We fit and maintain prosthetic feet in our own workshops. Very active users wear out their stumps on stairs, kerbs and hard landings, so we need a left prosthetic foot with a vertical shock and torsion unit, without powered parts.

1. Wearer: up to 147 kg, walking, climbing and playing sport daily.
2. Strength to ISO 10328: 1.87 kN on heel and forefoot for two million cycles, 5.05 kN once, and 50 N m of twist about the shin.
3. At least 12 mm of shock travel along the shin on a hard landing. Standing on one leg at full weight must leave at least half the travel in hand.
4. At least 8 degrees of twist about the shin each way. The foot must come back to centre by itself.
5. Heel and forefoot return energy at each step, and the sole settles on side slopes of 12 degrees.
6. Top connection: male four-sided pyramid for our receivers with four M8 set screws. Flats lean 15 degrees, 13.3 mm across at the neck, on a dome of 24.5 mm radius. The receiver tilts 7 degrees each way.
7. No more than 240 mm from the ground to the top of the pyramid, so that users with long stumps can wear it.
8. It goes into a foot shell with a cavity 240 mm long and 80 mm wide at the ball. The shell has a cleft beside the big toe for a sandal strap, 15 mm wide and 15 mm deep from the tip, which must stay free.
9. Worn in shoes with a 10 mm heel.
10. No more than 1 kg without the shell.
11. Rain, puddles, sand and sweat must not stop it working.
12. If the shock unit settles in use, our technicians must be able to correct it with hand tools, without taking the rest of the foot apart.
13. We need 1,500 a year.

# The design

**What the foot has to carry**

Three cases size the foot. In push-off the ground force acts at the ball, 103 mm ahead of the shin. At 1.87 kN that is 193 N m on whatever guides the shock travel, and at 5.05 kN it is 520 N m. At heel strike the same force acts about 47 mm behind the shin. The third case is 50 N m of twist. Heights below count from just under the ball.

**Finding height for the shock unit**

The obvious layout is a complete foot with a shock unit on top. My unit, from barrel end to pyramid, is 130 mm long. The bend of the foot's spring alone takes 95 mm and a bolted joint above it about 50 more, so on top the unit would end at about 275 mm, against a limit of 240. So the unit hangs in front of the shank, above the foot's bend, and uses space that is otherwise empty. The barrel starts at 92 mm and the foot stands 217 mm high.

**A J-shaped keel, split for slopes**

The keel is a J: a flat shank behind the unit, a wide bend and a ramp to the toes. Its centre line at the shank is 133 mm behind the ball, so 1.87 kN gives 249 N m. The bend is 52.5 mm wide less a 2.5 mm slot, and 10 mm thick where it leaves the shank: 249,000 / (50 × 10² / 6) = 299 MPa. Lengthwise glass-epoxy holds about 370 MPa for two million cycles, and about 1,000 MPa once. At 9 mm the stress would be about 370 MPa, which leaves no margin, and 5.05 kN with the ball on a stair's edge would give about 990 MPa and might break the keel. At 10 mm that load gives 672,000 / (50 × 10² / 6) = 806 MPa. Toward the toes the keel thins as the lever shortens, and the stress stays within these figures. On a flat plate the keel also shortens its own lever as it bends.

An uncut keel would be stiffer but could not follow a side slope. The toe halves are about 38 mm apart at their centres, so 12 degrees asks for 8 mm of difference between them. The slot allows it, and the sole is two separate blades for the same reason.

The springs are laid up from lengthwise glass-epoxy plies, then pressed and cured. The bakelite in the parts list stands in for them, for form and fit only. A mould gives the curves without cutting fibres on the broad faces. Only edges, holes, wrap seats and the keel's slot are cut afterwards.

**Holding the toes together**

Heel strike levers each sole blade over the underside of the keel and pries the toes apart. A bolt would take that pull, but a 6.5 mm hole removes over a fifth of a toe about 29 mm wide, and its head would stand under the sole. Adhesive alone would peel from its rear edge. So an aramid wrap, 13 mm wide and 0.8 mm thick, goes round each toe. Its estimated pull of 1.9 kN gives 1,900 / (2 × 13 × 0.8) = 91 MPa. The bond starts 1.5 mm ahead of the wrap. Under the wrap a spacer, glued to the keel only, keeps the 1.5 mm gap. Rubber pads under the keel take the arch of the sole, which lifts off them at toe-off. Moulded rubber caps cover the toes and wraps.

**Guiding the shaft**

Pyramid and shaft are one piece, sliding and turning in two bushes 45 mm apart. Each bush carries 193 / 0.045 = 4.3 kN, or 13 MPa on 22 × 15 mm, where it is rated for 80.

The shaft is hollow, because the spring lives inside it. With 21.96 mm outside and 17.5 mm inside, 193 N m gives 311 MPa and 520 N m gives 838 MPa. The second figure rules out aluminium. Stainless 420 hardened to 46 HRC yields at about 1,200 MPa. The shaft is turned and milled, then ground over journal and root after hardening.

**Spring inside, elastic ring outside**

A steel coil was the first idea for the bore. With 4 mm wire on a 12 mm mean diameter it needs about 20 coils for 70 N/mm. Those are some 82 mm long when closed, and only 73 mm remain at full stroke. A polyurethane tube, 14 mm by 98 mm, fits. The plug squeezes it by 10 mm: 50 MPa × 140 mm² × 10 / 98 = 0.7 kN of preload. A greased 4 mm pin keeps it from buckling.

Outside, a hollow polyurethane ring folds at its ridge. It adds shock force, closes the gap against dirt and centres the foot. Together the springs should give way by about 5.5 mm under 1.44 kN, which is an estimate. At 15 mm the collar lands on 210 mm² of the housing: 5.05 kN there is 24 MPa.

**Stopping the twist**

Sixteen lobes on each end of the ring turn it with collar and housing, at an estimated 1.5 N m a degree. They cannot hold 50 N m, so two dogs on the collar meet the ends of slots in the housing at 10 degrees. Each carries 50 / (2 × 0.017) = 1.47 kN. At rest it bears on 3 × 3.2 mm, which is 153 MPa in 7075 aluminium.

**Housing and shank joint**

The housing is 7075, milled from billet in three set-ups. At 1,500 a year a casting would still need every bore, slot and pocket cut, in a weaker alloy. An M12 and an M10 screw clamp the keel to its rear boss. If the upper screw alone held the keel against the foot of the boss, 42 mm below, 672 N m of overload would pull it with 16 kN. Its thread reaches 10 mm into the boss: 16,000 / (π × 12 × 10 / 2) = 85 MPa of shear, which 7075 takes easily. A stainless plate spreads the heads' pressure on the laminate. In fatigue the same lever leaves 249 × 29 / 42 = 172 N m at the lower screw's hole, where 38 mm of the keel's width remains: 172,000 / (38 × 10² / 6) = 272 MPa. The hole's notch effect comes on top and has to be worked out before release; if it takes the stress past 370 MPa, the shank must be wider there.

**Keeping water and sand out**

A double-lip wiper and an O-ring close the greased guide. The ring's beads snap under dovetailed rims. The air that the ring displaces leaves through a water-repellent filter and a channel between housing and keel that opens downward. Housing, collar and plug are anodised.

**Bought parts**

Screws, bushes, wiper, O-ring, retaining ring, guide pin, filter disc and aramid cord are bought. There are no cables or hoses.

**Assembly and service**

Pads, spacers, bonds and blades go on the keel first, then wraps and caps. The housing takes bushes, wiper, filter and ring. The shaft with its bonded collar goes in from above and is retained from below. Piston, pin, washer, spring and shim are stacked on the plug in sight and raised into the shaft as one cartridge. Finally the unit is screwed to the keel.

When the spring settles, the technician unscrews the plug with a pin spanner and draws the piston down. The keel stops it after about 42 mm, with the pin still in the spring. The 1 mm washers are therefore slotted and clip on from the side.

**Check against the brief**

- 1 and 2, strength: to be tested. Even with its undeflected lever, as on a stair's edge, the keel sees 299 MPa against about 370 in fatigue, and 806 against about 1,000 at 5.05 kN. The keel's lower screw hole, the toe joint's life at heel strike and the shaft's root radius are unproven. Only springs with the full glass-epoxy lay-up may be worn.
- 3, shock: met for travel, with 15 mm to the stop. The 5.5 mm on one leg is to be tested.
- 4, twist: met, 10 degrees each way. The return to centre is to be tested.
- 5, energy return and slopes: to be tested, as the 10 mm that the keel needs for strength also stiffen the forefoot.
- 6, pyramid: met, to the given sizes. The 7 degrees of tilt aren't shown: your receiver's rim has to be checked against the dome, which ends 21 mm from the axis.
- 7, height: met, 217 mm.
- 8, shell: met. The foot is 217 mm long and 70 mm wide over the caps, with a space about 20 mm wide and 25 mm deep free beside the big toe.
- 9, heel: met. Bare, the shin leans back 2.2 degrees; a 10 mm heel over 155 mm turns it 3.7 forward. The receiver takes up the remaining 1.5.
- 10, mass: met, at 800 g, or about 885 g with the full glass-epoxy lay-up in the springs. A titanium shaft would save about 80 g, but its yield of about 880 MPa is too close to the shaft's 838.
- 11, water and sand: to be tested.
- 12, service: met, through the plug with the keel in place.
- 13, volume: the moulds, dies and machining suit 1,500 a year; not costed.

design.py (build123d, millimetres) builds the pieces and their assembly, and ends with product, the parts list, where each made piece names the folder of its shop programs. Its other words: bodies: what moves as one, the first standing still; joins: how the copies of a body hold; joints: a tree, each at 0 in the pose drawn; after: joints that move first; lifted: off the floor for this move; flexible: thin and springy; stops: copies that meet at the end of a range; springs: their two ends; order: each copy with the way it comes from, and how far; show: about six seconds of the product at work; flexes: a piece that bends as the hinge; in_place: wound, tied or threaded where it sits; limbs: a latch, tab or flap that bends as part of its piece; carries: the load of its use; yearly: how many are made in a year; spec: the ratings, loads, sizes and flows of such a product; turn: leaves its place by turning; tools: tool points with their payload. Part 1 of 2:

FILE: design.py
"""Prosthetic foot (left) with a vertical shock and torsion unit.

Sizes are in the shin's frame: z along the shin, y toward the toe, x toward the big toe.
"""
from collections import namedtuple
from math import atan2, degrees, hypot, radians, sqrt, tan

from build123d import *


# Axes. All are passive: the wearer moves them, and the ring, the spring rod and the leaf springs bring them back
STROKE = 15
TWIST = 10  # each way, to where the collar's dogs meet the ends of their slots
KEEL_FLEX, KEEL_ROOT_Y, KEEL_ROOT_Z = 18, -27, 75  # 54 at the toe
HEEL_FLEX, HEEL_ROOT_Z = 26, 17  # 32 at the heel
ARCH_LIFT, ARCH_ROOT_Z = 1, 5  # the sole's arch parts from its pad at toe-off
ROLL = 16  # inversion and eversion: one split half flexes further than the other
LEAN = 2.2  # the bare foot stands on its heel and its caps, without its 10 mm shoe heel, so the shin leans back
FLOOR_DROP = 4.4
BODY_KG = 147

# Levels along the shin
BARREL_Z = 92
FLANGE_Z = 174
RIDGE_Z = 183
COLLAR_Z = 192
DOME_Z = 201
TOP_Z = 221.8

# Springs in side view: corners as (y, z, radius)
SHANK_Y = -25
SHANK_T = 10  # the bend thins from here as the lever to the ball shortens
SHANK_TOP = 166.8
HEEL_Y = -59
TOE_Y = 160
BALL_Y, BALL_Z, BALL_R = 103, 8.6, 150
RAMP = 10.5
TOE_RISE = 3.5
BEND_R, BEND_INSIDE_R = 74, 67
GAP = 1.5
ARCH_Y, ARCH_R = 11, 130
EDGE_R = 1.2
BACK_Y = SHANK_Y - SHANK_T
KEEL_FRONT = [(SHANK_Y, SHANK_TOP), (SHANK_Y, 44.5, BEND_INSIDE_R), (94, 13.3, 165), (TOE_Y, 17.2)]
KEEL_BACK = [(BACK_Y, SHANK_TOP), (BACK_Y, BALL_Z + (BALL_Y - BACK_Y) * tan(radians(RAMP)), BEND_R),
             (BALL_Y, BALL_Z, BALL_R), (TOE_Y, BALL_Z + (TOE_Y - BALL_Y) * tan(radians(TOE_RISE)))]
HEEL_TOP = [(HEEL_Y, 11.8), (-39, 11, 90)]
SOLE_BOTTOM = [(HEEL_Y, 7.2), (-43, 5.2, 70), (4, 17, 130), (84, -0.3, 160), (TOE_Y, 7.4)]

# Springs in plan: corners as (distance from the centre line, y, radius)
LATERAL, MEDIAL = -1, 1
WAIST = 26.25
TIP_Y = 156.5
FOREFOOT = {LATERAL: [(WAIST, 46, 150), (35, 103, 70), (27, 131, 80), (12.8, TIP_Y, 6.5)],
            MEDIAL: [(WAIST, 46, 150), (34.6, 102, 70), (32.5, 133, 100), (28.5, TIP_Y, 5)]}
CLEFT, CLEFT_Y = 4.2, TIP_Y + 0.3
TOE_INSIDE = {LATERAL: [(CLEFT + 0.1, CLEFT_Y, 4), (CLEFT, 100, 20)],
              MEDIAL: [(19.5, CLEFT_Y, 4), (18.8, 131.5, 9), (CLEFT + 0.1, 127.3, 4), (CLEFT, 100, 20)]}
SLOT_MOUTH = (91, 20)
KEEL_SLOT, SLOT_END_Z = 2.5, 90.5
SOLE_SLOT = 2
HEEL_HALF, HEEL_R = 25.4, 11
SHANK_HALF, SHANK_R = 17.3, 7
TAPER_Z, TAPER_R = 112, 60

# Toe joint: heel strike levers each sole blade over its pad and pries the toes apart. An aramid wrap under the cap's mouth takes that pull,
# 1.9 kN a blade (91 MPa) at the fatigue load and 4 kN at 5 kN on a kerb. The bond starts ahead of it, and sees under 1.5 MPa of peel
WRAP_Y, WRAP_L, WRAP_T = 108, 13, 0.8
WRAP_SEAT_R, WRAP_RUN_OUT = 1.5, 3  # the toes' inner edges are rounded under the wrap
WRAP_END_Y = WRAP_Y + WRAP_L
BOND_Y = WRAP_END_Y + 1.5
SPACER_Y, SPACER_X, SPACER_W = 104, 18.8, 27  # keeps the gap under the wrap, and is glued to the keel only
SPACER_END_Y, SPACER_END_W = BOND_Y - 0.3, 19

# Toe caps and pads
CAP_Y, CAP_PULL = 107.5, 4.5
CAP_WALL, CAP_TAPER, CAP_R, CAP_EDGE_R = 1.6, 1, 0.5, 1.5  # the wall at the wrap's front end; top and underside close in toward the tip
PAD_W, PAD_X, PAD_R = 23.6, 13.2, 1
PAD_L, PAD_ARC, PAD_TAIL = 22, 11, 2

# Shank joint: both bolts run 10 into threads that are tapped through the boss, and the keel's top stands under the flange's lip
BOLT_Z, BOLT_PITCH = 153.5, 29
BOLT_L = 22
Bolt = namedtuple("Bolt", "z pitch head_d head_h key")
BOLTS = {12: Bolt(BOLT_Z, 1.75, 21, 6.6, 8), 10: Bolt(BOLT_Z - BOLT_PITCH, 1.5, 17.5, 5.5, 6)}  # ISO 7380 heads
KEEL_HOLE_PLAY, PLATE_HOLE_PLAY = 0.5, 1
PLATE_W, PLATE_H, PLATE_T, PLATE_R, PLATE_Z, PLATE_EDGE_R = 32, 52, 2, 6.5, 139.5, 0.4

# Housing outside
BARREL_R, EDGE_BREAK = 17.75, 0.3
FLANGE_R = 27.4
FLARE, FLARE_R = 15.5, 105
RIB_W, BOSS_W = 22.4, 28
BOSS_Z, BOSS_R = 111.5, 12
COVE_Z, COVE_R, BLEND_R = 168.2, 10.2, 11
EGG = 21  # the flange's rear flanks are struck from centres this far across the axis
LIP_Y, LIP_Z = -30.5, 167
LIP_BEVEL = (2.5, 2)
CROWN_R, CROWN = 27.8, 16

# Elastic ring: a hollow double cone of solid polyurethane, 90 Shore A. It folds at its ridge, so its wall of 2 is bent, not crushed;
# the folded halves meet at 13.2 of stroke and cushion the stop.
# It centres the foot with 1.5 N m a degree, which puts 4 MPa on the lobes by the time that the dogs take over
RING_END_R, RING_RIDGE_R, RING_BULGE_R = 26.2, 32.7, 30
RIDGE_H, RIDGE_OUT = 1.2, 0.6
TAB_W, TAB_Y, TAB_LEAN, TAB_R, TAB_EDGE_R, TAB_BLEND_R = 22, -28.2, 10, 1.5, 0.6, 1
PRELOAD, DISH = 1.5, 2
BEAD_H, BEAD_R, KNEE_AT, KNEE_R, FOLD_AT, FOLD_R = 3.4, 1.5, 24.5, 2, 30.7, 3
LOBES, LOBE_R, LOBE_W, LOBE_ARC, LOBE_H = 16, 21.7, 3.4, 7, 3
LOBE_ANGLES = [(k + 0.5) * 360 / LOBES for k in range(LOBES)]
FLOOR_Z, CEILING_Z = FLANGE_Z - DISH, COLLAR_Z + DISH

# Each bead snaps under the dovetailed rim of its dish, and seals there with 2.7 MPa or more over the whole stroke, with or without preload.
# The lobes are squeezed in their pockets and keep the bead from rolling; air leaves past their ends
DISH_R, DOVETAIL, DOVETAIL_H = 25.2, 60, 1.5
BEAD_GRIP, BEAD_TOE, BARB_R = 0.25, 0.6, 0.3
LOBE_GRIP, LOBE_END_PLAY = 0.4, 0.1
MOUTH_R = DISH_R - DOVETAIL_H / tan(radians(DOVETAIL))
RING_BORE_R = LOBE_R - (LOBE_W + LOBE_GRIP) / 2

# Vent: the room in the ring breathes through the rear dog's slot and a filter, down a channel that the keel covers
VENT_X, VENT_Z, VENT_D, VENT_DEPTH = 8.5, 162.5, 5, 9.5
FILTER_D, FILTER_T, FILTER_SEAT_D = 8, 1.5, 7.8
CHANNEL_X, CHANNEL_W, CHANNEL_DEPTH = 10.5, 3, 2

# Guide: two greased bushes 45 apart, under a wiper. A push-off with the ball on a stair's edge (200 N m) puts 13 MPa on each bush,
# 320 on the hollow journal and 490 on its root, against a fatigue limit of 600; 5 kN there puts 900 on the journal, against a yield of 1200
SHAFT_D, SHAFT_PLAY = 22, 0.04
SHAFT_END_Z, SHAFT_ROOT_R = 111, 2.5
SHAFT_BORE, SHAFT_BORE_L, DRILL_POINT = 17.5, 92, 118  # hollow up into the dome
SHAFT_MOUTH, SHAFT_MOUTH_L = 18.5, 39  # wider where the moment is small
BUSH_D, BUSH_GRIP, BUSH_L, BUSH_SINK = 25, 0.1, 15, 0.1  # sleeve bearings in the sizes of ISO 3547
BUSH_BORE = 22.03  # as sized last, in the housing: pressing closes it to 21.9, and the play must take the polyamide's swelling
WIPER_D, WIPER_L, WIPER_GRIP, WIPER_LIP = 28, 4, 0.1, 0.2  # a 22 x 28 x 4 sealing ring
WIPER_GROOVE_W, WIPER_RIM_D, WIPER_RIM_T = 4.2, 26, 1  # its groove to ISO 6195 type C, under a rim that is opened to pass the bush
WELL_D, WELL_Y, WELL_Z = 28.5, 1, (134, 158.5)  # grease well between the bushes, set forward, off the bolts' threads
SPIGOT_D, SPIGOT_Z = 37, CEILING_Z - STROKE  # the collar lands on its 210 mm2 at full stroke
SLEEVE_D, SLEEVE_Z = 29.6, 182.5  # carries the wiper on up into the collar's bore
LEAD_IN, SEAL_LEAD_ANGLE, SLEEVE_BREAK = 0.5, 30, 0.2
POINT_SLOPE = tan(radians(90 - DRILL_POINT / 2))
BORE_TIP_Z = SHAFT_END_Z + SHAFT_BORE_L + POINT_SLOPE * SHAFT_BORE / 2
WIPER_RIM_Z = SLEEVE_Z - WIPER_RIM_T
WIPER_Z = WIPER_RIM_Z - WIPER_GROOVE_W

# Twist stop: two dogs hang from the collar into slots in the spigot, and stay in them over the whole stroke.
# The 50 N m of ISO 10328 puts 153 MPa on their ends and 210 on their roots
DOG_R, DOG_W, DOG_ARC, DOG_ANGLES = 17, 4, 36, (90, 270)
DOG_BITE, DOG_PLAY, DOG_END_PLAY = 3, 0.2, 0.5
DOG_Z = SPIGOT_Z - DOG_BITE
SLOT_W, SLOT_ARC, SLOT_Z = DOG_W + 2 * DOG_PLAY, DOG_ARC + 2 * (TWIST - degrees(DOG_PLAY / DOG_R)), DOG_Z - STROKE - DOG_END_PLAY

# Extension stop: a retaining ring on the shaft bears on the barrel's shoulder through a steel and a soft washer
CLIP_MARGIN, CLIP_GROOVE_D, CLIP_GROOVE_W, CLIP_D, CLIP_T, CLIP_GAP = 2, 21, 1.3, 24.8, 1.2, 2  # groove to DIN 471
STOP_D, STOP_BORE, STOP_T = 28.8, 22.5, 1.2
REBOUND_D, REBOUND_BORE, REBOUND_T = 28.6, 23, 1.5  # polyurethane of 95 Shore A, as the springs' whole preload rests on it
CLIP_Z = SHAFT_END_Z + CLIP_MARGIN
STOP_Z = CLIP_Z + CLIP_T
SHOULDER_Z = STOP_Z + STOP_T + REBOUND_T

# Plug: it seats the spring rod's piston, and its rim keeps both washers under the shoulder
PLUG_THREAD, PLUG_PITCH, PLUG_THREAD_L, TAPPED_L = 30, 1, 11, 15
CHAMBER_D = PLUG_THREAD - PLUG_PITCH
SEAL_D, SEAL_L = 32, 5
PLUG_BORE, PLUG_FLOOR, PLUG_PLAY = 26, 3.5, 0.2
PLUG_L = STOP_Z - PLUG_PLAY - BARREL_Z
RELIEF_D, RELIEF_W = 28.4, 2
PEG_D, PEG_SPAN, PEG_DEPTH = 3, 22, 2  # for a face pin spanner
ORING_BORE, ORING_CORD, GROOVE_D, GROOVE_W = 29.5, 1.5, 29.6, 2  # squeezed by a fifth

# Spring rod: a polyurethane tube of 95 Shore A, wholly inside the shaft, on a greased guide pin that keeps it straight and off the bore.
# It is pre-set before it is cut to length, and the plug squeezes it by 10, more than it can settle; the fitter takes up what it does
# settle with further washers. It is squeezed 16% under 147 kg and 26% at full stroke, when it has swollen to 16.2.
# Rod and ring together give 0.8 kN at rest, 1.4 (147 kg) at 5.5 of stroke, 1.9 at 9, 2.3 at 13 and 5 at just over 14
ROD_D, ROD_BORE, ROD_L = 14, 4.2, 98
PIN_D, PIN_L, PIN_GRIP = 4, 95, 0.1  # buckles at twice the rod's greatest force
PISTON_D, PISTON_L, PISTON_SEAT_D, PISTON_SEAT_FLOOR = 17.5, 17.5, 17.75, 2.7  # reaches into the shaft's mouth
WASHER_D, WASHER_BORE, WASHER_T = 17, 4.3, 1
WASHER_SLOT = 3.8  # it clips on to the pin from the side, as the keel keeps the pin from being drawn right out
SHIM_D, SHIM_T, SHIM_TIP_D, SHIM_BORE, SHIM_CUP_D, SHIM_CUP_H = 17.2, 2, 7, 4.5, 14.25, 1.5  # centres the rod's upper end
PISTON_Z = BARREL_Z + PISTON_SEAT_FLOOR
ROD_Z, SHIM_Z = PISTON_Z + PISTON_L + WASHER_T, BORE_TIP_Z - POINT_SLOPE * SHIM_D / 2 - SHIM_T

# Collar
COLLAR_R, COLLAR_LAND, COLLAR_EDGE_R = (27.2, 22.4), 0.5, 0.8
SLEEVE_PLAY = 0.5  # the bore runs on down the dogs' inner faces, and keeps them off the sleeve as the shaft bends
COLLAR_BORE = SLEEVE_D + 2 * SLEEVE_PLAY
HUB_D, HUB_FLATS, HUB_L, HUB_PLAY, SOCKET_R = 37, 32, 2.5, 0.2, 6

DOME_R, DOME_BASE_R, DOME_RIM_R = 24.5, 21.5, 21.2
PYRAMID_EDGE_R = 2.5
FLAT_ANGLE, NECK_FLATS, NECK_D = 15, 13.3, 17.3
LAND_Z, ROOT_R = 210.5, 3.1
FLUTE_D, FLUTE_DEPTH, FLUTE_SPAN = 4, 0.8, (30, 56)
DOME_CENTRE_Z = DOME_Z - sqrt(DOME_R ** 2 - DOME_BASE_R ** 2)

UP = (Align.CENTER, Align.CENTER, Align.MIN)
DOWN = (Align.CENTER, Align.CENTER, Align.MAX)
WIDE = 40


def turn_at(a, b, c):
    """The angle, in radians and left positive, by which the way from a over b to c turns."""
    u, v = Vector(b[:2]) - Vector(a[:2]), Vector(c[:2]) - Vector(b[:2])
    return atan2(u.cross(v).Z, u.dot(v))


def rounded(corners):
    """The lines and tangent arcs along corners (u, v) or (u, v, radius)."""
    edges, at = [], Vector(corners[0][:2])
    for a, b, c in zip(corners, corners[1:], corners[2:]):
        corner, radius = Vector(b[:2]), b[2] if len(b) > 2 else 0
        come, go = (corner - Vector(a[:2])).normalized(), (Vector(c[:2]) - corner).normalized()
        reach = radius * tan(abs(turn_at(a, b, c)) / 2)
        edges.append(Edge.make_line(at, corner - come * reach))
        at = corner + go * reach
        if radius:
            edges.append(Edge.make_tangent_arc(corner - come * reach, come, at))
    return edges + [Edge.make_line(at, corners[-1][:2])]


def outline(corners):
    """The face inside a closed run of corners; the first one is sharp."""
    face = Face(Wire(rounded([*corners, corners[0]])))
    return face if face.normal_at().Z > 0 else -face


def beside(corners, gap):
    """The run of corners that lies gap to the left of the given one."""
    run = []
    for k, b in enumerate(corners):
        a, c = corners[max(k - 1, 0)], corners[min(k + 1, len(corners) - 1)]
        turn = turn_at(a, b, c) if 0 < k < len(corners) - 1 else 0
        way = (Vector(b[:2]) - Vector(a[:2]) if k else Vector(c[:2]) - Vector(b[:2])).normalized()
        at = Vector(b[:2]) + way.rotate(Axis.Z, 90) * gap - way * gap * tan(turn / 2)
        run.append((at.X, at.Y, b[2] - (gap if turn > 0 else -gap)) if len(b) > 2 else (at.X, at.Y))
    return run


def handed(corners, side):
    """Plan corners on the lateral or the medial side."""
    return [(side * x, *rest) for x, *rest in corners]


UNDER_KEEL = beside(KEEL_BACK, -GAP)
SOLE_TOP = [*HEEL_TOP, (ARCH_Y, UNDER_KEEL[2][1] + (UNDER_KEEL[2][0] - ARCH_Y) * tan(radians(RAMP)), ARCH_R), *UNDER_KEEL[2:]]


def toe_gap(side, slot):
    """Plan of one flank of the gap between the toes, from beyond the tip back into the slot."""
    return handed([(WIDE, CLEFT_Y), *TOE_INSIDE[side], (slot / 2, *SLOT_MOUTH)], side)


def toe_run(side, grow):
    """Corners round one toe, grown by grow, from the waist to the slot."""
    inside = TOE_INSIDE[side]
    return beside([(WAIST, 0), *FOREFOOT[side], (inside[0][0], TIP_Y, inside[0][2]), *inside[1:-1], inside[-1][:2], (CLEFT, 0)], -grow)


def toe_plan(side, rear_y, grow):
    """Plan of one toe from rear_y forward."""
    with BuildSketch() as plan:
        add(outline(handed(toe_run(side, grow), side)))
        split(bisect_by=Plane.XZ.offset(-rear_y), keep=Keep.BOTTOM)
    return plan.sketch


def bond_corners(side):
    """Plan of a toe bond, which stays inside the springs' rounded edges."""
    (ball_x, ball_y, _), (x, y, radius), *tip = toe_run(side, -EDGE_R)[2:-2]
    outer_x = ball_x + (x - ball_x) * (BOND_Y - ball_y) / (y - ball_y)
    return handed([(CLEFT + EDGE_R, BOND_Y), (outer_x, BOND_Y), (x, y, radius / 2), *tip], side)


def spacer_corners():
    """Plan of a toe spacer, about its own centre line."""
    return [(-SPACER_W / 2, SPACER_Y), (SPACER_W / 2, SPACER_Y), (SPACER_END_W / 2, SPACER_END_Y), (-SPACER_END_W / 2, SPACER_END_Y)]


def wrap_seat(side, run, way):
    """What rounding takes off a toe's inner edge under the wrap, on the face along run that looks up (way 1) or down (-1)."""
    face, clear = Wire(rounded(run)), 0.03
    stations = [(WRAP_Y - WRAP_RUN_OUT, LEAD_IN), *((WRAP_Y + WRAP_L * k / 2, clear) for k in range(3)), (WRAP_END_Y + WRAP_RUN_OUT, LEAD_IN)]
    with BuildPart() as seat:
        for y, off in stations:
            x, z = CLEFT - off, face.intersect(Axis((y, 0, 0), (0, 1, 0))).vertex().Y + way * off
            corners = [(-1, 1), (WRAP_SEAT_R + 1, 1), (WRAP_SEAT_R + 1, 0), (0, 0, WRAP_SEAT_R), (0, -WRAP_SEAT_R - 1), (-1, -WRAP_SEAT_R - 1)]
            with BuildSketch(Plane.XZ.offset(-y)):
                add(outline([(side * (x + u), z + way * v, *radius) for u, v, *radius in corners]))
        loft(ruled=True)
    return seat.part


def shank_side(side):
    """Edge of the keel's shank seen from behind, from the waist up to the middle of its top."""
    return handed([(WAIST, SLOT_END_Z), (WAIST, TAPER_Z, TAPER_R), (SHANK_HALF, SHANK_TOP, SHANK_R), (0, SHANK_TOP)], side)


def rim_edges(part, top, bottom):
    """The edges between a spring's two broad faces and its trimmed sides."""
    skins = [Wire(rounded(run)) for run in (top, bottom)]

    def broad(face):
        point = face.position_at(0.5, 0.5)
        return abs(face.normal_at(point).X) < 1e-6 and min(skin.distance_to((point.Y, point.Z, 0)) for skin in skins) < 1e-4

    edges = [edge for face in part.faces() if broad(face) for edge in face.edges()]
    return ShapeList(edge for edge in edges if edges.count(edge) == 1)


def make_keel():
    with BuildPart() as keel:
        with BuildSketch(Plane.YZ):
            add(outline(KEEL_FRONT + KEEL_BACK[::-1]))
        extrude(amount=WIDE, both=True)
        with BuildSketch():
            add(outline([(WAIST, -WIDE), *FOREFOOT[MEDIAL], *handed(FOREFOOT[LATERAL], LATERAL)[::-1], (-WAIST, -WIDE)]))
        extrude(amount=TOP_Z, mode=Mode.INTERSECT)
        with BuildSketch(Plane.XZ):
            add(outline([(WIDE, TOP_Z), (WIDE, SLOT_END_Z), *shank_side(MEDIAL)[:-1], *shank_side(LATERAL)[-2::-1],
                         (-WIDE, SLOT_END_Z), (-WIDE, TOP_Z)]))
        extrude(amount=WIDE, mode=Mode.SUBTRACT)
        fillet(rim_edges(keel.part, KEEL_FRONT, KEEL_BACK), EDGE_R)
        # Split: the slot, then the gap between the toes with its sandal notch
        with BuildSketch(Plane.XZ):
            SlotCenterPoint((0, 0), (0, SLOT_END_Z), KEEL_SLOT)
        extrude(amount=TOE_Y, both=True, mode=Mode.SUBTRACT)
        with BuildSketch():
            add(outline([(WIDE, TOE_Y), *toe_gap(MEDIAL, KEEL_SLOT), (KEEL_SLOT / 2, WIDE), (-KEEL_SLOT / 2, WIDE),
                         *toe_gap(LATERAL, KEEL_SLOT)[::-1], (-WIDE, TOE_Y)]))
        extrude(amount=WIDE, mode=Mode.SUBTRACT)
        add([wrap_seat(side, KEEL_FRONT, 1) for side in (LATERAL, MEDIAL)], mode=Mode.SUBTRACT)
        for size, bolt in BOLTS.items():
            with Locations(Plane.XZ.offset(-BACK_Y) * Pos(0, bolt.z)):
                Hole((size + KEEL_HOLE_PLAY) / 2, SHANK_T)
    return keel.part


def sole_blade(side):
    with BuildPart() as blade:
        with BuildSketch(Plane.YZ):
            add(outline(SOLE_TOP + SOLE_BOTTOM[::-1]))
        extrude(amount=WIDE, both=True)
        with BuildSketch(Plane.XY.offset(-1)):
            add(outline(handed([(-WIDE / 2, HEEL_Y), (HEEL_HALF, HEEL_Y, HEEL_R), *FOREFOOT[side], (-WIDE / 2, TIP_Y)], side)))
        extrude(amount=WIDE, mode=Mode.INTERSECT)
        fillet(rim_edges(blade.part, SOLE_TOP, SOLE_BOTTOM).filter_by(lambda e: side * e.center().X > 1 - WIDE / 2), EDGE_R)
        with BuildSketch(Plane.XY.offset(-1)):
            add(outline([(side * WIDE, TOE_Y), *toe_gap(side, SOLE_SLOT),
                         *handed([(SOLE_SLOT / 2, HEEL_Y - 1), (-WIDE, HEEL_Y - 1), (-WIDE, TOE_Y)], side)]))
        extrude(amount=WIDE, mode=Mode.SUBTRACT)
        add(wrap_seat(side, SOLE_BOTTOM, -1), mode=Mode.SUBTRACT)
    return blade.part


def make_lateral_sole():
    return sole_blade(LATERAL)


def make_medial_sole():
    return sole_blade(MEDIAL)


def gap_layer(corners):
    """What fills the gap under the keel inside a plan."""
    with BuildPart() as layer:
        with BuildSketch(Plane.YZ):
            add(outline(KEEL_BACK + UNDER_KEEL[::-1]))
        extrude(amount=WIDE, both=True)
        extrude(outline(corners), amount=WIDE, dir=(0, 0, 1), mode=Mode.INTERSECT)
    return layer.part


def make_lateral_bond():
    return gap_layer(bond_corners(LATERAL))


def make_medial_bond():
    return gap_layer(bond_corners(MEDIAL))


def make_toe_spacer():
    return gap_layer(spacer_corners())


def pad_run():
    """The pad's glued face: round the last of the keel's bend and on down its ramp."""
    down_ramp, reach = Vector(1, 0).rotate(Axis.Z, -RAMP), BEND_R * tan(radians(PAD_ARC / 2))
    corner = rounded(KEEL_BACK)[1] @ 1 - down_ramp * reach
    rear, front = corner - down_ramp.rotate(Axis.Z, -PAD_ARC) * (reach + PAD_TAIL), corner + down_ramp * (reach + PAD_L)
    return [(rear.X, rear.Y), (corner.X, corner.Y, BEND_R), (front.X, front.Y)]


def make_pad():
    with BuildPart() as pad:
        with BuildSketch(Plane.YZ):
            add(outline(pad_run() + beside(pad_run(), -GAP)[::-1]))
        extrude(amount=PAD_W / 2, both=True)
        fillet(pad.edges().filter_by(lambda e: abs(e.length - GAP) < 1e-3), PAD_R)
    return pad.part


def toe_block(side, grow, edge_r, rear_y, front_y=TOE_Y, taper=0):
    """Both springs' tips on one side as one lump from rear_y to front_y, grown all round, and thinned toward the tip by the taper."""
    top, bottom = ([(y, z + way * (WRAP_END_Y - y) * tan(radians(taper)), *radius) for y, z, *radius in beside(run, way * grow)]
                   for run, way in ((KEEL_FRONT, 1), (SOLE_BOTTOM, -1)))
    with BuildPart() as block:
        with BuildSketch(Plane.YZ):
            add(outline(top + bottom[::-1]))
        extrude(amount=WIDE, both=True)
        extrude(toe_plan(side, rear_y, grow).moved(Pos(0, 0, -WIDE / 2)), amount=2 * WIDE, dir=(0, 0, 1), mode=Mode.INTERSECT)
        fillet(rim_edges(block.part, top, bottom).filter_by(lambda e: e.center().Y > rear_y + 0.01), edge_r)
        if front_y < TOE_Y:
            split(bisect_by=Plane.XZ.offset(-front_y))
    return block.part


def toe_wrap(side):
    with BuildPart() as wrap:
        add(toe_block(side, WRAP_T, EDGE_R + WRAP_T, WRAP_Y, WRAP_END_Y))
        add(toe_block(side, 0, EDGE_R, SPACER_Y), mode=Mode.SUBTRACT)
    return wrap.part


def make_lateral_wrap():
    return toe_wrap(LATERAL)


def make_medial_wrap():
    return toe_wrap(MEDIAL)


def cap_room(side):
    """The inside of a cap: the toe, and at the mouth a step for the wrap."""
    with BuildPart() as room:
        add(toe_block(side, 0, EDGE_R, WRAP_Y))
        add(toe_block(side, WRAP_T, EDGE_R + WRAP_T, SPACER_Y, WRAP_END_Y + LEAD_IN))
    return room.part


def toe_cap(side):
    with BuildPart() as cap:
        add(toe_block(side, CAP_WALL, CAP_EDGE_R, CAP_Y, taper=CAP_TAPER))
        fillet(cap.faces().sort_by(Axis.Y)[0].edges(), CAP_R)
        add(cap_room(side), mode=Mode.SUBTRACT)
    return cap.part


def make_lateral_cap():
    return toe_cap(LATERAL)


def make_medial_cap():
    return toe_cap(MEDIAL)


def arc_slots(r, width, arc, angles, z):
    """Round-ended arcs about the shin's axis at height z, one across each angle."""
    with BuildSketch() as plan:
        for angle in angles:
            with BuildLine(mode=Mode.PRIVATE):
                spine = CenterArc((0, 0), r, angle - arc / 2, arc)
            SlotArc(spine, width)
    return plan.sketch.moved(Pos(0, 0, z))


def pocket_plan(z):
    """The pockets that the ring's lobes fill."""
    return arc_slots(LOBE_R, LOBE_W, LOBE_ARC, LOBE_ANGLES, z)


def dish_side(floor_z, way):
    """A dish's wall from its floor to its rim, upward (way 1) or downward (-1): a dovetail, then a lead-in."""
    return [(DISH_R, floor_z), (MOUTH_R, floor_z + way * DOVETAIL_H), (MOUTH_R + DISH - DOVETAIL_H, floor_z + way * DISH)]


def bead_side(floor_z, way):
    """A bead's outside from its end face to its shoulder: a barb that is a little larger than the dovetail."""
    _, (neck_r, neck_z), (rim_r, rim_z) = dish_side(floor_z, way)
    barb_r = DISH_R - BEAD_TOE / tan(radians(DOVETAIL)) + BEAD_GRIP
    return [(MOUTH_R, floor_z), (barb_r, floor_z + way * BEAD_TOE, BARB_R), (neck_r + BEAD_GRIP, neck_z, BARB_R), (rim_r + BEAD_GRIP, rim_z),
            (RING_END_R, rim_z)]


def flare_r(z):
    """Radius of the housing's cone at height z."""
    return FLANGE_R - (FLANGE_Z - z) * tan(radians(FLARE))


def housing_envelope():
    """The flared front, and the flange drawn out to an egg behind the axis."""
    foot_z = FLANGE_Z - (FLANGE_R - BARREL_R) / tan(radians(FLARE))
    egg_z = COVE_Z - COVE_R - 1
    with BuildPart() as envelope:
        with Locations((EGG, 0, egg_z)):
            Cone(EGG + flare_r(egg_z), EGG + FLANGE_R, FLANGE_Z - egg_z, align=UP)
        with Locations((-EGG, 0, egg_z)):
            Cone(EGG + flare_r(egg_z), EGG + FLANGE_R, FLANGE_Z - egg_z, align=UP, mode=Mode.INTERSECT)
        with Locations((0, 0, BARREL_Z)):
            Box(2 * WIDE, 2 * WIDE, egg_z - BARREL_Z, align=UP)
        split(bisect_by=Plane.XZ)
        with BuildSketch(Plane.XZ):
            add(outline([(0, BARREL_Z), (BARREL_R, BARREL_Z), (BARREL_R, foot_z, FLARE_R), (FLANGE_R, FLANGE_Z), (0, FLANGE_Z)]))
        revolve(axis=Axis.Z, revolution_arc=180)
    return envelope.part


def housing_outside():
    with BuildPart() as housing:
        # Barrel with front rib and rear boss, blended into each other and coved under the flange
        with Locations((0, 0, BARREL_Z - BLEND_R)):
            Cylinder(BARREL_R, COVE_Z - BARREL_Z + BLEND_R, align=UP)
            Box(RIB_W, 2 * WIDE, COVE_Z - BARREL_Z + BLEND_R, align=(Align.CENTER, Align.MIN, Align.MIN))
        with BuildSketch(Plane.XZ):
            add(outline([(BOSS_W / 2, COVE_Z), (BOSS_W / 2, BOSS_Z, BOSS_R), (-BOSS_W / 2, BOSS_Z, BOSS_R), (-BOSS_W / 2, COVE_Z)]))
        extrude(amount=2 * WIDE)
        on_barrel = housing.edges().filter_by(lambda e: abs(hypot(e.center().X, e.center().Y) - BARREL_R) < 1e-3)
        fillet(on_barrel.filter_by(lambda e: BARREL_Z < e.center().Z < COVE_Z - 1 and abs(e.center().Y) > 1), BLEND_R)
        with Locations((0, 0, COVE_Z)):
            Box(4 * WIDE, 4 * WIDE, FLANGE_Z - COVE_Z + 1, align=UP)
        fillet(housing.edges().filter_by_position(Axis.Z, COVE_Z, COVE_Z).filter_by(
            lambda e: abs(e.center().X) < WIDE and abs(e.center().Y) < 2 * WIDE - 1), COVE_R)
        add(housing_envelope(), mode=Mode.INTERSECT)
        # Seat for the keel under the flange's bevelled lip
        with BuildSketch(Plane.YZ):
            Polygon((SHANK_Y, BARREL_Z), (SHANK_Y, LIP_Z), (LIP_Y, LIP_Z), (LIP_Y, FLANGE_Z - LIP_BEVEL[1]),
                    (LIP_Y + LIP_BEVEL[0], FLANGE_Z), (-2 * WIDE, FLANGE_Z), (-2 * WIDE, BARREL_Z), align=None)
        extrude(amount=WIDE, both=True, mode=Mode.SUBTRACT)
        with BuildSketch(Plane.XZ):
            Polygon((CROWN_R, FLANGE_Z), (WIDE, FLANGE_Z - (WIDE - CROWN_R) * tan(radians(CROWN))), (WIDE, FLANGE_Z), align=None)
        revolve(axis=Axis.Z, mode=Mode.SUBTRACT)
    return housing.part


def make_housing():
    with BuildPart() as housing:
        add(housing_outside())
        chamfer(housing.faces().sort_by(Axis.Z)[0].edges(), EDGE_BREAK)
        # The ring's dish, with spigot and sleeve in its middle and the lobe pockets in its floor
        with BuildSketch(Plane.XZ):
            add(outline([(0, FLOOR_Z), *dish_side(FLOOR_Z, 1), (0, FLANGE_Z)]))
        revolve(axis=Axis.Z, mode=Mode.SUBTRACT)
        with Locations((0, 0, FLOOR_Z)):
            Cylinder(SPIGOT_D / 2, SPIGOT_Z - FLOOR_Z, align=UP)
            Cylinder(SLEEVE_D / 2, SLEEVE_Z - FLOOR_Z, align=UP)
        chamfer(housing.edges().sort_by(Axis.Z)[-1], SLEEVE_BREAK)
        extrude(pocket_plan(FLOOR_Z), amount=LOBE_H, dir=(0, 0, -1), mode=Mode.SUBTRACT)
        # The dogs' slots go down into the front rib and the rear boss
        extrude(arc_slots(DOG_R, SLOT_W, SLOT_ARC, DOG_ANGLES, SLOT_Z), amount=SPIGOT_Z - SLOT_Z, dir=(0, 0, 1), mode=Mode.SUBTRACT)
        # Bores from the top: wiper, bushes, stop chamber, plug thread, seal
        with BuildSketch(Plane.XZ):
            Polygon((0, SLEEVE_Z), (WIPER_RIM_D / 2 + EDGE_BREAK, SLEEVE_Z), (WIPER_RIM_D / 2, SLEEVE_Z - EDGE_BREAK),
                    (WIPER_RIM_D / 2, WIPER_RIM_Z), (WIPER_D / 2, WIPER_RIM_Z), (WIPER_D / 2, WIPER_Z),
                    (BUSH_D / 2 + EDGE_BREAK, WIPER_Z), (BUSH_D / 2, WIPER_Z - EDGE_BREAK),
                    (BUSH_D / 2, SHOULDER_Z + EDGE_BREAK), (BUSH_D / 2 + EDGE_BREAK, SHOULDER_Z), (CHAMBER_D / 2, SHOULDER_Z),
                    (CHAMBER_D / 2, BARREL_Z + SEAL_L + TAPPED_L), (PLUG_THREAD / 2, BARREL_Z + SEAL_L + TAPPED_L),
                    (PLUG_THREAD / 2, BARREL_Z + SEAL_L), (SEAL_D / 2, BARREL_Z + SEAL_L),
                    (SEAL_D / 2, BARREL_Z + LEAD_IN / tan(radians(SEAL_LEAD_ANGLE))), (SEAL_D / 2 + LEAD_IN, BARREL_Z), (0, BARREL_Z), align=None)
        revolve(axis=Axis.Z, mode=Mode.SUBTRACT)
        for size, bolt in BOLTS.items():
            with Locations(Plane.XZ.offset(-SHANK_Y) * Pos(0, bolt.z)):
                Hole(size / 2, -SHANK_Y)
        with Locations((0, WELL_Y, WELL_Z[0])):
            Cylinder(WELL_D / 2, WELL_Z[1] - WELL_Z[0], align=UP, mode=Mode.SUBTRACT)
        # Vent in the keel's seat: a hole into the rear slot, the filter's seat, and the channel down to the end of the boss
        with Locations(Plane.XZ.offset(-SHANK_Y) * Pos(VENT_X, VENT_Z)):
            CounterBoreHole(VENT_D / 2, FILTER_SEAT_D / 2, CHANNEL_DEPTH + FILTER_T, VENT_DEPTH)
        with BuildSketch(Plane.XZ.offset(-SHANK_Y)):
            SlotCenterPoint((CHANNEL_X, (VENT_Z + BOSS_Z) / 2), (CHANNEL_X, VENT_Z), CHANNEL_W)
        extrude(amount=-CHANNEL_DEPTH, mode=Mode.SUBTRACT)
    return housing.part


def neck_side(half, top_z):
    """A flank of the pyramid, half from the axis at its neck: over the land, round the root and up to top_z."""
    slope = radians(FLAT_ANGLE)
    root = half + ROOT_R - ROOT_R * tan(radians(45) + slope / 2)
    return [(root, LAND_Z, ROOT_R), (root + (top_z - LAND_Z) * tan(slope), top_z)]


def pyramid_side():
    """The turned outline of the pyramid, from the dome's upper edge to the axis."""
    root, top = neck_side(NECK_D / 2, TOP_Z)
    return [(sqrt(DOME_R ** 2 - (LAND_Z - DOME_CENTRE_Z) ** 2), LAND_Z), root, (*top, PYRAMID_EDGE_R), (0, TOP_Z)]


def make_pyramid_shaft():
    journal_r, hub_z, step_z = (SHAFT_D - SHAFT_PLAY) / 2, DOME_Z - HUB_L, SHAFT_END_Z + SHAFT_MOUTH_L
    rim = (DOME_RIM_R, DOME_CENTRE_Z + sqrt(DOME_R ** 2 - DOME_RIM_R ** 2))
    with BuildPart() as shaft:
        with BuildSketch(Plane.XZ):
            with BuildLine():
                add(rounded([(0, TOP_Z), (0, BORE_TIP_Z), (SHAFT_BORE / 2, SHAFT_END_Z + SHAFT_BORE_L),
                             (SHAFT_BORE / 2, step_z + POINT_SLOPE * (SHAFT_MOUTH - SHAFT_BORE) / 2), (SHAFT_MOUTH / 2, step_z),
                             (SHAFT_MOUTH / 2, SHAFT_END_Z + LEAD_IN),
                             (SHAFT_MOUTH / 2 + LEAD_IN, SHAFT_END_Z), (journal_r - LEAD_IN, SHAFT_END_Z), (journal_r, SHAFT_END_Z + 2 * LEAD_IN),
                             (journal_r, hub_z, SHAFT_ROOT_R), (HUB_D / 2 - LEAD_IN, hub_z), (HUB_D / 2, hub_z + LEAD_IN),
                             (HUB_D / 2, DOME_Z), (DOME_RIM_R, DOME_Z), rim]))
                RadiusArc(rim, pyramid_side()[0], -DOME_R)
                add(rounded(pyramid_side()))
            make_face()
            with Locations((CLIP_GROOVE_D / 2, CLIP_Z)):
                Rectangle(SHAFT_D - CLIP_GROOVE_D, CLIP_GROOVE_W, align=(Align.MIN, Align.MIN), mode=Mode.SUBTRACT)
        revolve(axis=Axis.Z)
        # Four pyramid flats, and under them the four flats of the hub
        with BuildSketch(Plane.XZ, mode=Mode.PRIVATE) as flats:
            add(outline([(DOME_R, LAND_Z), *neck_side(NECK_FLATS / 2, TOP_Z + 1), (DOME_R, TOP_Z + 1)]))
            with Locations(((HUB_FLATS - HUB_PLAY) / 2, DOME_Z)):
                Rectangle(HUB_D, HUB_L + 1, align=(Align.MIN, Align.MAX))
        for k in range(4):
            extrude(flats.sketch.rotate(Axis.Z, 90 * k), amount=DOME_R, both=True, mode=Mode.SUBTRACT)
        # Flutes down the dome, on the diagonals
        spine_r = DOME_R + FLUTE_D / 2 - FLUTE_DEPTH
        with BuildPart(mode=Mode.PRIVATE) as flute:
            ends = [Plane.XY.rotated((0, angle, 0)).offset(spine_r).origin for angle in FLUTE_SPAN]
            with BuildSketch(Plane(ends[0], x_dir=ends[0], z_dir=ends[0].rotate(Axis.Y, 90))):
                Circle(FLUTE_D / 2)
            revolve(axis=Axis.Y, revolution_arc=FLUTE_SPAN[1] - FLUTE_SPAN[0])
            for end, angle, way in zip(ends, FLUTE_SPAN, (-90, 90)):
                with Locations(Location(end, (0, angle + way, 0))):
                    Sphere(FLUTE_D / 2, arc_size1=0, align=None)
        with Locations((0, 0, DOME_CENTRE_Z)), PolarLocations(0, 4, 45):
            add(flute.part, mode=Mode.SUBTRACT)
    return shaft.part


def collar_side():
    """The collar's turned outside, from its bore over the top and down the cone."""
    return [(COLLAR_BORE / 2, DOME_Z), (COLLAR_R[1], DOME_Z, COLLAR_EDGE_R), (COLLAR_R[0], COLLAR_Z + COLLAR_LAND)]


def make_collar():
    with BuildPart() as collar:
        with BuildSketch(Plane.XZ):
            add(outline([*collar_side(), (COLLAR_R[0], COLLAR_Z + EDGE_BREAK), (COLLAR_R[0] - EDGE_BREAK, COLLAR_Z),
                         *dish_side(CEILING_Z, -1)[::-1], (COLLAR_BORE / 2, CEILING_Z)]))
        revolve(axis=Axis.Z)
        with BuildSketch(Plane.XY.offset(DOME_Z)):
            RectangleRounded(HUB_FLATS, HUB_FLATS, SOCKET_R)
        extrude(amount=-HUB_L - HUB_PLAY, mode=Mode.SUBTRACT)
        chamfer(collar.faces().sort_by(Axis.Z)[-1].inner_wires()[0].edges(), EDGE_BREAK)
        extrude(pocket_plan(CEILING_Z), amount=LOBE_H, dir=(0, 0, 1), mode=Mode.SUBTRACT)
        extrude(arc_slots(DOG_R, DOG_W, DOG_ARC, DOG_ANGLES, DOG_Z), amount=CEILING_Z - DOG_Z, dir=(0, 0, 1))
        with Locations((0, 0, DOME_Z)):
            Hole(COLLAR_BORE / 2, DOME_Z - DOG_Z)
    return collar.part


def ring_hollow():
    """The room inside the free ring: its bore, and between its two beads the fold."""
    low, high = FLOOR_Z - PRELOAD / 2, CEILING_Z + PRELOAD / 2
    with BuildPart() as hollow:
        with BuildSketch(Plane.XZ):
            add(outline([(0, low), (RING_BORE_R, low), (RING_BORE_R, low + BEAD_H, BEAD_R), (KNEE_AT, low + BEAD_H, KNEE_R),
                         (FOLD_AT, RIDGE_Z, FOLD_R), (KNEE_AT, high - BEAD_H, KNEE_R), (RING_BORE_R, high - BEAD_H, BEAD_R),
                         (RING_BORE_R, high), (0, high)]))
        revolve(axis=Axis.Z)
    return hollow.part


def make_ring():
    """Drawn at its free height, so that it presses into collar and flange by the preload."""
    low, high = FLANGE_Z - PRELOAD / 2, COLLAR_Z + PRELOAD / 2
    with BuildPart() as ring:
        with BuildSketch(Plane.XZ):
            with BuildLine():
                Polyline((RING_END_R, high), (DISH_R, high + DISH), (0, high + DISH), (0, low - DISH), (DISH_R, low - DISH), (RING_END_R, low))
                RadiusArc((RING_END_R, low), (RING_RIDGE_R - RIDGE_OUT, RIDGE_Z - RIDGE_H / 2), -RING_BULGE_R)
                Polyline((RING_RIDGE_R - RIDGE_OUT, RIDGE_Z - RIDGE_H / 2), (RING_RIDGE_R, RIDGE_Z - RIDGE_H / 4),
                         (RING_RIDGE_R, RIDGE_Z + RIDGE_H / 4), (RING_RIDGE_R - RIDGE_OUT, RIDGE_Z + RIDGE_H / 2))
                RadiusArc((RING_RIDGE_R - RIDGE_OUT, RIDGE_Z + RIDGE_H / 2), (RING_END_R, high), -RING_BULGE_R)
            make_face()
        revolve(axis=Axis.Z)
        # The two rear tabs lean out toward the ridge, and are blended into the cones
        with BuildPart(mode=Mode.PRIVATE) as tab:
            with BuildSketch(Plane.XY.offset(high)):
                RectangleRounded(TAB_W, -2 * TAB_Y, TAB_R)
            with BuildSketch(Plane.XY.offset(RIDGE_Z)):
                RectangleRounded(TAB_W, 2 * ((high - RIDGE_Z) * tan(radians(TAB_LEAN)) - TAB_Y), TAB_R)
            loft()
            fillet(tab.faces().sort_by(Axis.Z)[-1].edges(), TAB_EDGE_R)
            split(bisect_by=Plane.XZ)
            mirror(about=Plane.XY.offset(RIDGE_Z))
        add(tab.part)
        fillet(ring.edges(Select.NEW).filter_by(GeomType.BSPLINE), TAB_BLEND_R)
        add(ring_hollow(), mode=Mode.SUBTRACT)
        # At each end the bead's barb, and the lobes
        lobe_arc = LOBE_ARC - degrees((LOBE_GRIP + LOBE_END_PLAY) / LOBE_R)
        for z, way in ((high + DISH, 1), (low - DISH, -1)):
            with BuildSketch(Plane.XZ):
                add(outline([*bead_side(z, -way), (RING_END_R, z)]))
            revolve(axis=Axis.Z, mode=Mode.SUBTRACT)
            extrude(arc_slots(LOBE_R, LOBE_W + LOBE_GRIP, lobe_arc, LOBE_ANGLES, z), amount=LOBE_H - LOBE_END_PLAY, dir=(0, 0, way))
        chamfer(ring.edges().group_by(Axis.Z)[0] + ring.edges().group_by(Axis.Z)[-1], LEAD_IN)
    return ring.part


def make_spring_rod():
    """Drawn at its free length, so that it presses into each of its seats by half the preload."""
    return flat_ring(ROD_D, ROD_BORE, ROD_L)


def make_guide_pin():
    with BuildPart() as pin:
        Cylinder(PIN_D / 2, PIN_L, align=UP)
        chamfer(pin.edges().filter_by(GeomType.CIRCLE), LEAD_IN)
    return pin.part


def make_piston():
    with BuildPart() as piston:
        add(flat_ring(PISTON_D, PIN_D - PIN_GRIP, PISTON_L))
        chamfer(piston.edges().group_by(Axis.Z)[-1], EDGE_BREAK)
    return piston.part


def make_preload_washer():
    with BuildPart() as washer:
        add(flat_ring(WASHER_D, WASHER_BORE, WASHER_T))
        Box(WASHER_D, WASHER_SLOT, WASHER_T, align=(Align.MIN, Align.CENTER, Align.MIN), mode=Mode.SUBTRACT)
    return washer.part


def shim_side():
    """The shim's outline from its tip to its rim: a cone for the shaft's bore, over a cup for the rod."""
    return [(SHIM_TIP_D / 2, SHIM_T + POINT_SLOPE * (SHIM_D - SHIM_TIP_D) / 2), (SHIM_D / 2, SHIM_T), (SHIM_D / 2, -SHIM_CUP_H)]

def make_shim():
    with BuildPart() as shim:
        with BuildSketch(Plane.XZ):
            add(outline([(SHIM_BORE / 2, 0), (SHIM_BORE / 2, shim_side()[0][1]), *shim_side(), (SHIM_CUP_D / 2, -SHIM_CUP_H), (SHIM_CUP_D / 2, 0)]))
        revolve(axis=Axis.Z)
    return shim.part


def make_clamp_plate():
    with BuildPart() as plate:
        with BuildSketch():
            RectangleRounded(PLATE_W, PLATE_H, PLATE_R)
            for size, bolt in BOLTS.items():
                with Locations((0, bolt.z - PLATE_Z)):
                    Circle((size + PLATE_HOLE_PLAY) / 2, mode=Mode.SUBTRACT)
        extrude(amount=PLATE_T)
        fillet([edge for face in plate.faces().filter_by(Plane.XY) for edge in face.outer_wire().edges()], PLATE_EDGE_R)
    return plate.part


def flat_ring(outside, bore, thickness):
    with BuildPart() as ring:
        with BuildSketch():
            Circle(outside / 2)
            Circle(bore / 2, mode=Mode.SUBTRACT)
        extrude(amount=thickness)
    return ring.part


def make_retaining_ring():
    with BuildPart() as clip:
        add(flat_ring(CLIP_D, CLIP_GROOVE_D, CLIP_T))
        Box(CLIP_D, CLIP_GAP, CLIP_T, align=(Align.MIN, Align.CENTER, Align.MIN), mode=Mode.SUBTRACT)
    return clip.part


def make_stop_washer():
    return flat_ring(STOP_D, STOP_BORE, STOP_T)


def make_rebound_washer():
    return flat_ring(REBOUND_D, REBOUND_BORE, REBOUND_T)


def make_upper_bush():
    return flat_ring(BUSH_D + BUSH_GRIP, BUSH_BORE, BUSH_L)


def make_lower_bush():
    return flat_ring(BUSH_D + BUSH_GRIP, BUSH_BORE, BUSH_L)


def make_wiper():
    """Two lips: the upper wipes the journal, the lower keeps the grease in."""
    lip_r, heel_r, back_r = SHAFT_D / 2 - WIPER_LIP, SHAFT_D / 2 + LEAD_IN, (WIPER_D + WIPER_GRIP) / 2
    with BuildPart() as wiper:
        with BuildSketch(Plane.XZ):
            Polygon((heel_r, 0), (back_r, 0), (back_r, WIPER_L), (heel_r, WIPER_L), (lip_r, WIPER_L - LEAD_IN), (heel_r, WIPER_L / 2),
                    (lip_r, LEAD_IN), align=None)
        revolve(axis=Axis.Z)
    return wiper.part


def make_vent_filter():
    with BuildPart() as disc:
        Cylinder(FILTER_D / 2, FILTER_T, align=UP)
    return disc.part


def make_plug():
    head_r, thread_r, nose_r = (SEAL_D - PLUG_PLAY) / 2, PLUG_THREAD / 2, RELIEF_D / 2
    groove_z, thread_z = (SEAL_L - GROOVE_W) / 2, SEAL_L + RELIEF_W
    with BuildPart() as plug:
        with BuildSketch(Plane.XZ):
            Polygon((0, 0), (head_r, 0), (head_r, groove_z), (GROOVE_D / 2, groove_z), (GROOVE_D / 2, groove_z + GROOVE_W),
                    (head_r, groove_z + GROOVE_W), (head_r, SEAL_L), (nose_r, SEAL_L), (nose_r, thread_z), (thread_r, thread_z),
                    (thread_r, thread_z + PLUG_THREAD_L - (thread_r - nose_r)), (nose_r, thread_z + PLUG_THREAD_L), (nose_r, PLUG_L),
                    (PLUG_BORE / 2, PLUG_L), (PLUG_BORE / 2, PLUG_FLOOR), (PISTON_SEAT_D / 2, PLUG_FLOOR),
                    (PISTON_SEAT_D / 2, PISTON_SEAT_FLOOR), (0, PISTON_SEAT_FLOOR), align=None)
        revolve(axis=Axis.Z)
        with BuildSketch(), GridLocations(PEG_SPAN, 0, 2, 1):
            Circle(PEG_D / 2)
        extrude(amount=PEG_DEPTH, mode=Mode.SUBTRACT)
    return plug.part


def make_o_ring():
    with BuildPart() as seal:
        Torus((ORING_BORE + ORING_CORD) / 2, ORING_CORD / 2)
    return seal.part


def button_head(d):
    head_d, head_h, key = BOLTS[d].head_d, BOLTS[d].head_h, BOLTS[d].key
    crown_r, socket = 0.62 * key, 0.65 * head_h
    with BuildPart() as bolt:
        with BuildSketch(Plane.XZ):
            with BuildLine():
                Polyline((crown_r, head_h), (0, head_h), (0, -BOLT_L), (0.44 * d, -BOLT_L), (d / 2, 0.06 * d - BOLT_L), (d / 2, 0),
                         (head_d / 2, 0), (head_d / 2, 0.15 * head_h))
                RadiusArc((head_d / 2, 0.15 * head_h), (crown_r, head_h), -0.55 * head_d)
            make_face()
        revolve(axis=Axis.Z)
        with BuildSketch(Plane.XY.offset(head_h)):
            RegularPolygon(key / 2, 6, major_radius=False, rotation=30)
        extrude(amount=-socket, mode=Mode.SUBTRACT)
        # The socket's mouth is countersunk, and its floor is a cone
        with Locations((0, 0, head_h)):
            Cone(0.1 * key, 0.6 * key, 0.5 * key, align=DOWN, mode=Mode.SUBTRACT)
        with Locations((0, 0, head_h - socket)):
            Cone(0, 0.48 * key, 0.15 * key, align=DOWN, mode=Mode.SUBTRACT)
    return bolt.part


def make_upper_bolt():
    return button_head(12)


def make_lower_bolt():
    return button_head(10)


STANCE = Pos(0, 0, -FLOOR_DROP) * Rot(LEAN, 0, 0)


def on_axis(z):
    return STANCE * Pos(0, 0, z)


def from_behind(y, z, x=0):
    """A place on the shank, its z axis pointing to the rear."""
    return STANCE * Pos(x, y, z) * Rot(90, 0, 0)


if __name__ == "__main__":
    pad, spacer = make_pad(), make_toe_spacer()
    assembly = Compound(children=[
        STANCE * make_keel(),  # Keel-1
        STANCE * make_lateral_sole(),  # Lateral sole-1
        STANCE * make_medial_sole(),  # Medial sole-1
        STANCE * make_lateral_bond(),  # Lateral bond-1
        STANCE * make_medial_bond(),  # Medial bond-1
        *[STANCE * Pos(side * SPACER_X, 0, 0) * spacer for side in (LATERAL, MEDIAL)],  # Toe spacer
        STANCE * make_lateral_wrap(),  # Lateral wrap-1
        STANCE * make_medial_wrap(),  # Medial wrap-1
        STANCE * make_lateral_cap(),  # Lateral cap-1
        STANCE * make_medial_cap(),  # Medial cap-1
        *[STANCE * Pos(side * PAD_X, 0, 0) * pad for side in (LATERAL, MEDIAL)],  # Pad
        STANCE * make_housing(),  # Housing-1
        from_behind(BACK_Y, PLATE_Z) * make_clamp_plate(),  # Clamp plate-1
        from_behind(BACK_Y - PLATE_T, BOLTS[12].z) * make_upper_bolt(),  # Upper bolt-1
        from_behind(BACK_Y - PLATE_T, BOLTS[10].z) * make_lower_bolt(),  # Lower bolt-1
        from_behind(SHANK_Y + CHANNEL_DEPTH + FILTER_T, VENT_Z, VENT_X) * make_vent_filter(),  # Vent filter-1
        on_axis(WIPER_Z) * make_wiper(),  # Wiper-1
        on_axis(WIPER_Z - BUSH_SINK - BUSH_L) * make_upper_bush(),  # Upper bush-1
        on_axis(SHOULDER_Z + BUSH_SINK) * make_lower_bush(),  # Lower bush-1
        on_axis(BARREL_Z) * make_plug(),  # Plug-1
        on_axis(BARREL_Z + SEAL_L / 2) * make_o_ring(),  # O-ring-1
        STANCE * make_ring(),  # Elastic ring-1
        STANCE * make_pyramid_shaft(),  # Pyramid shaft-1
        STANCE * make_collar(),  # Collar-1
        on_axis(SHOULDER_Z - REBOUND_T) * make_rebound_washer(),  # Rebound washer-1
        on_axis(STOP_Z) * make_stop_washer(),  # Stop washer-1
        on_axis(CLIP_Z) * make_retaining_ring(),  # Retaining ring-1
        on_axis(SHIM_Z) * make_shim(),  # Shim-1
        on_axis((ROD_Z + SHIM_Z - ROD_L) / 2) * make_spring_rod(),  # Spring rod-1
        on_axis(ROD_Z - WASHER_T) * make_preload_washer(),  # Preload washer-1
        on_axis(PISTON_Z) * make_piston(),  # Piston-1
        on_axis(PISTON_Z) * make_guide_pin(),  # Guide pin-1
    ])


def point(x, y, z):
    return tuple((STANCE * Pos(x, y, z)).position)


def way(x, y, z):
    return tuple(Vector(x, y, z).normalized().rotate(Axis.X, LEAN))


SHIN, DOWNWARD, FORWARD, REARWARD = way(0, 0, 1), way(0, 0, -1), way(0, 1, 0), way(0, -1, 0)
TOEWARD = way(0, 1, tan(radians(TOE_RISE)))
AMBER, BLACK = "#f5bb58 plastic", "black rubber"
HALVES = (("Lateral", LATERAL, 1), ("Medial", MEDIAL, 2))


def stance(heel=0, keel=0, roll=0, shock=0, twist=0):
    """The joints' values for one moment of a step; a positive roll lifts the medial half."""
    rise = WAIST * tan(radians(roll)) / 2
    values = {"shock.slide": shock, "shock.turn": twist}
    for name, side, _ in HALVES:
        values[f"{name.lower()} heel"] = round(heel + degrees(side * rise / (ARCH_Y - HEEL_Y)), 1)
        values[f"{name.lower()} keel"] = round(keel + degrees(side * rise / (BALL_Y - KEEL_ROOT_Y)), 1)
    return values


# The foot is wholly mechanical: it has no supply, drives, sensors or cables
product = {
    "name": "Prosthetic foot with vertical shock",
    "yearly": 1500,
    "pieces": {
        # The springs are laid up from lengthwise glass-epoxy plies, good for 1000 MPa once and 370 for two million steps. With its
        # undeflected lever the keel sees 299 at the fatigue load of 1.87 kN and 806 under 5.05 kN; the sole sees 240 at the fatigue load.
        "Keel": {"folder": "keel", "material": "bakelite", "finish": AMBER},
        "Lateral sole": {"folder": "lateral_sole", "material": "bakelite", "finish": AMBER},
        "Medial sole": {"folder": "medial_sole", "material": "bakelite", "finish": AMBER},
        "Elastic ring": {"folder": "elastic_ring", "material": "TPU", "finish": "black plastic"},
        "Spring rod": {"folder": "spring_rod", "material": "TPU", "finish": "#b02820 plastic"},
        "Lateral cap": {"folder": "lateral_cap", "material": "rubber", "finish": "#23262e plastic"},
        "Medial cap": {"folder": "medial_cap", "material": "rubber", "finish": "#23262e plastic"},
        "Lateral bond": {"folder": "lateral_bond", "material": "rubber", "finish": BLACK},
        "Medial bond": {"folder": "medial_bond", "material": "rubber", "finish": BLACK},
        "Pad": {"folder": "pad", "material": "rubber", "finish": BLACK},
        "Toe spacer": {"folder": "toe_spacer", "material": "rubber", "finish": BLACK},
        **{f"{name} wrap": {"bought": "aramid cord, untwisted, 3160 dtex, 26 turns wound wet with black epoxy", "material": "fabric",
                            "finish": "black plastic", "grams": 1.2} for name, _, _ in HALVES},
        "Rebound washer": {"folder": "rebound_washer", "material": "rubber", "finish": BLACK},
        "Housing": {"folder": "housing", "material": "aluminium 7075-T6", "finish": "#727074 anodised aluminium",
                    "threads": [{"male": False, "d": PLUG_THREAD, "pitch": PLUG_PITCH, "from": [0, 0, BARREL_Z + SEAL_L],
                                 "to": [0, 0, BARREL_Z + SEAL_L + TAPPED_L]},
                                *({"male": False, "d": size, "pitch": bolt.pitch, "from": [0, SHANK_Y, bolt.z], "to": [0, -BUSH_D / 2, bolt.z]}
                                  for size, bolt in BOLTS.items())]},
        "Collar": {"folder": "collar", "material": "aluminium 7075-T6", "finish": "#8a858b anodised aluminium"},
        # Hardened to 46 HRC, then ground over journal and root in one plunge
        "Pyramid shaft": {"folder": "pyramid_shaft", "material": "stainless steel 420", "finish": "polished steel"},
        "Clamp plate": {"folder": "clamp_plate", "material": "stainless steel 304", "finish": "#6c6e71 steel"},
        "Stop washer": {"folder": "stop_washer", "material": "stainless spring steel 301", "finish": "stainless steel"},
        "Shim": {"folder": "shim", "material": "acetal (POM)", "finish": "white plastic"},
        "Piston": {"folder": "piston", "material": "acetal (POM)", "finish": "white plastic"},
        "Preload washer": {"folder": "preload_washer", "material": "acetal (POM)", "finish": "white plastic"},
        "Plug": {"folder": "plug", "material": "aluminium 7075-T6", "finish": "black anodised aluminium",
                 "threads": [{"male": True, "d": PLUG_THREAD, "pitch": PLUG_PITCH, "from": [0, 0, SEAL_L + RELIEF_W + PLUG_THREAD_L],
                              "to": [0, 0, SEAL_L + RELIEF_W]}]},
        "Upper bolt": {"bought": "button head screw M12x22 to ISO 7380, A2 stainless", "material": "stainless steel 304", "finish": "polished steel",
                       "threads": [{"male": True, "d": 12, "pitch": BOLTS[12].pitch, "from": [0, 0, 0], "to": [0, 0, -BOLT_L]}]},
        "Lower bolt": {"bought": "ISO7380 M10x22", "material": "stainless steel 304", "finish": "polished steel"},
        "Retaining ring": {"bought": "flat-wire retaining ring (circlip without lugs) for a 22 shaft, groove 21 x 1.3, stainless",
                           "material": "stainless spring steel 301", "finish": "stainless steel", "grams": 1.3, "flexible": True},
        **{f"{name} bush": {"bought": "sleeve bearing 22 x 25 x 15 of fibre-filled polyamide with solid lubricant, for 80 MPa", "material": "PA6-GF30",
                            "finish": "dark grey plastic", "grams": 2.5} for name in ("Upper", "Lower")},
        "Guide pin": {"bought": "hardened and ground stainless shaft 4 h6 x 95", "material": "stainless steel 420", "finish": "polished steel"},
        "Wiper": {"bought": "double-lip wiper ring 22 x 28 x 4, polyurethane", "material": "TPU", "finish": "#b02820 plastic", "grams": 1},
        "Vent filter": {"bought": "sintered polyethylene filter disc 8 x 1.5, 80 micron, water-repellent", "material": "HDPE",
                        "finish": "white plastic", "grams": 0.1},
        "O-ring": {"bought": "ORING 29.5x1.5", "material": "rubber NBR", "finish": BLACK},
    },
    "bodies": {
        "pylon": ["Pyramid shaft-1", "Collar-1", "Retaining ring-1", "Shim-1"],
        "lateral blade": ["Lateral sole-1"],
        "medial blade": ["Medial sole-1"],
        "foot": ["Keel-1", "Lateral bond-1", "Medial bond-1", "Lateral cap-1", "Medial cap-1",
                 "Pad-1", "Pad-2", "Housing-1", "Clamp plate-1", "Upper bolt-1", "Lower bolt-1", "Upper bush-1", "Lower bush-1",
                 "Toe spacer-1", "Toe spacer-2", "Lateral wrap-1", "Medial wrap-1", "Wiper-1", "Vent filter-1",
                 "Rebound washer-1", "Stop washer-1", "Plug-1", "O-ring-1", "Elastic ring-1",
                 "Piston-1", "Guide pin-1", "Preload washer-1", "Spring rod-1"],
    },
    "joins": [
        *[[f"{side} bond-1", spring, "glue"] for side in ("Lateral", "Medial") for spring in ("Keel-1", f"{side} sole-1")],
        *[[f"{side} cap-1", spring, "glue"] for side in ("Lateral", "Medial") for spring in ("Keel-1", f"{side} sole-1")],
        *[[f"{side} wrap-1", spring, "glue"] for side in ("Lateral", "Medial") for spring in ("Keel-1", f"{side} sole-1")],
        *[[f"{layer}-{n}", "Keel-1", "glue"] for layer in ("Pad", "Toe spacer") for n in (1, 2)],
        # Both bushes are reamed in line after pressing, to 22.03 +0.02, and the housing is washed before wiper and filter go in
        *[[copy, "Housing-1", "press"] for copy in ("Upper bush-1", "Lower bush-1", "Vent filter-1")],
        ["Wiper-1", "Housing-1", "snap"],
        ["Guide pin-1", "Piston-1", "press"], ["Elastic ring-1", "Housing-1", "snap"], ["Elastic ring-1", "Collar-1", "snap"],
        ["Collar-1", "Pyramid shaft-1", "glue"], ["Retaining ring-1", "Pyramid shaft-1", "snap"],
        # Thread locker, which also seals the bolts' holes; the upper bolt is drawn to 35 N m, the lower to 20, the plug to 15.
        # The plug's is the low-strength grade, so that the fitter can add washers
        ["Upper bolt-1", "Housing-1", "glue"], ["Lower bolt-1", "Housing-1", "glue"], ["Plug-1", "Housing-1", "glue"],
    ],
    "joints": [
        {"name": "shock", "type": "turn-slide", "on": "pylon", "moves": "foot", "at": point(0, 0, FLANGE_Z), "axis": SHIN,
         "range": {"slide": [0, STROKE], "turn": [-TWIST, TWIST]}},
        *[{"name": f"{name.lower()} arch", "type": "hinge", "on": f"{name.lower()} keel", "moves": f"{name.lower()} blade",
           "at": point(0, WRAP_Y, ARCH_ROOT_Z), "axis": [1, 0, 0], "range": [0, ARCH_LIFT], "lifted": True, "flexes": f"{name} sole-1"}
          for name, _, _ in HALVES],
    ],
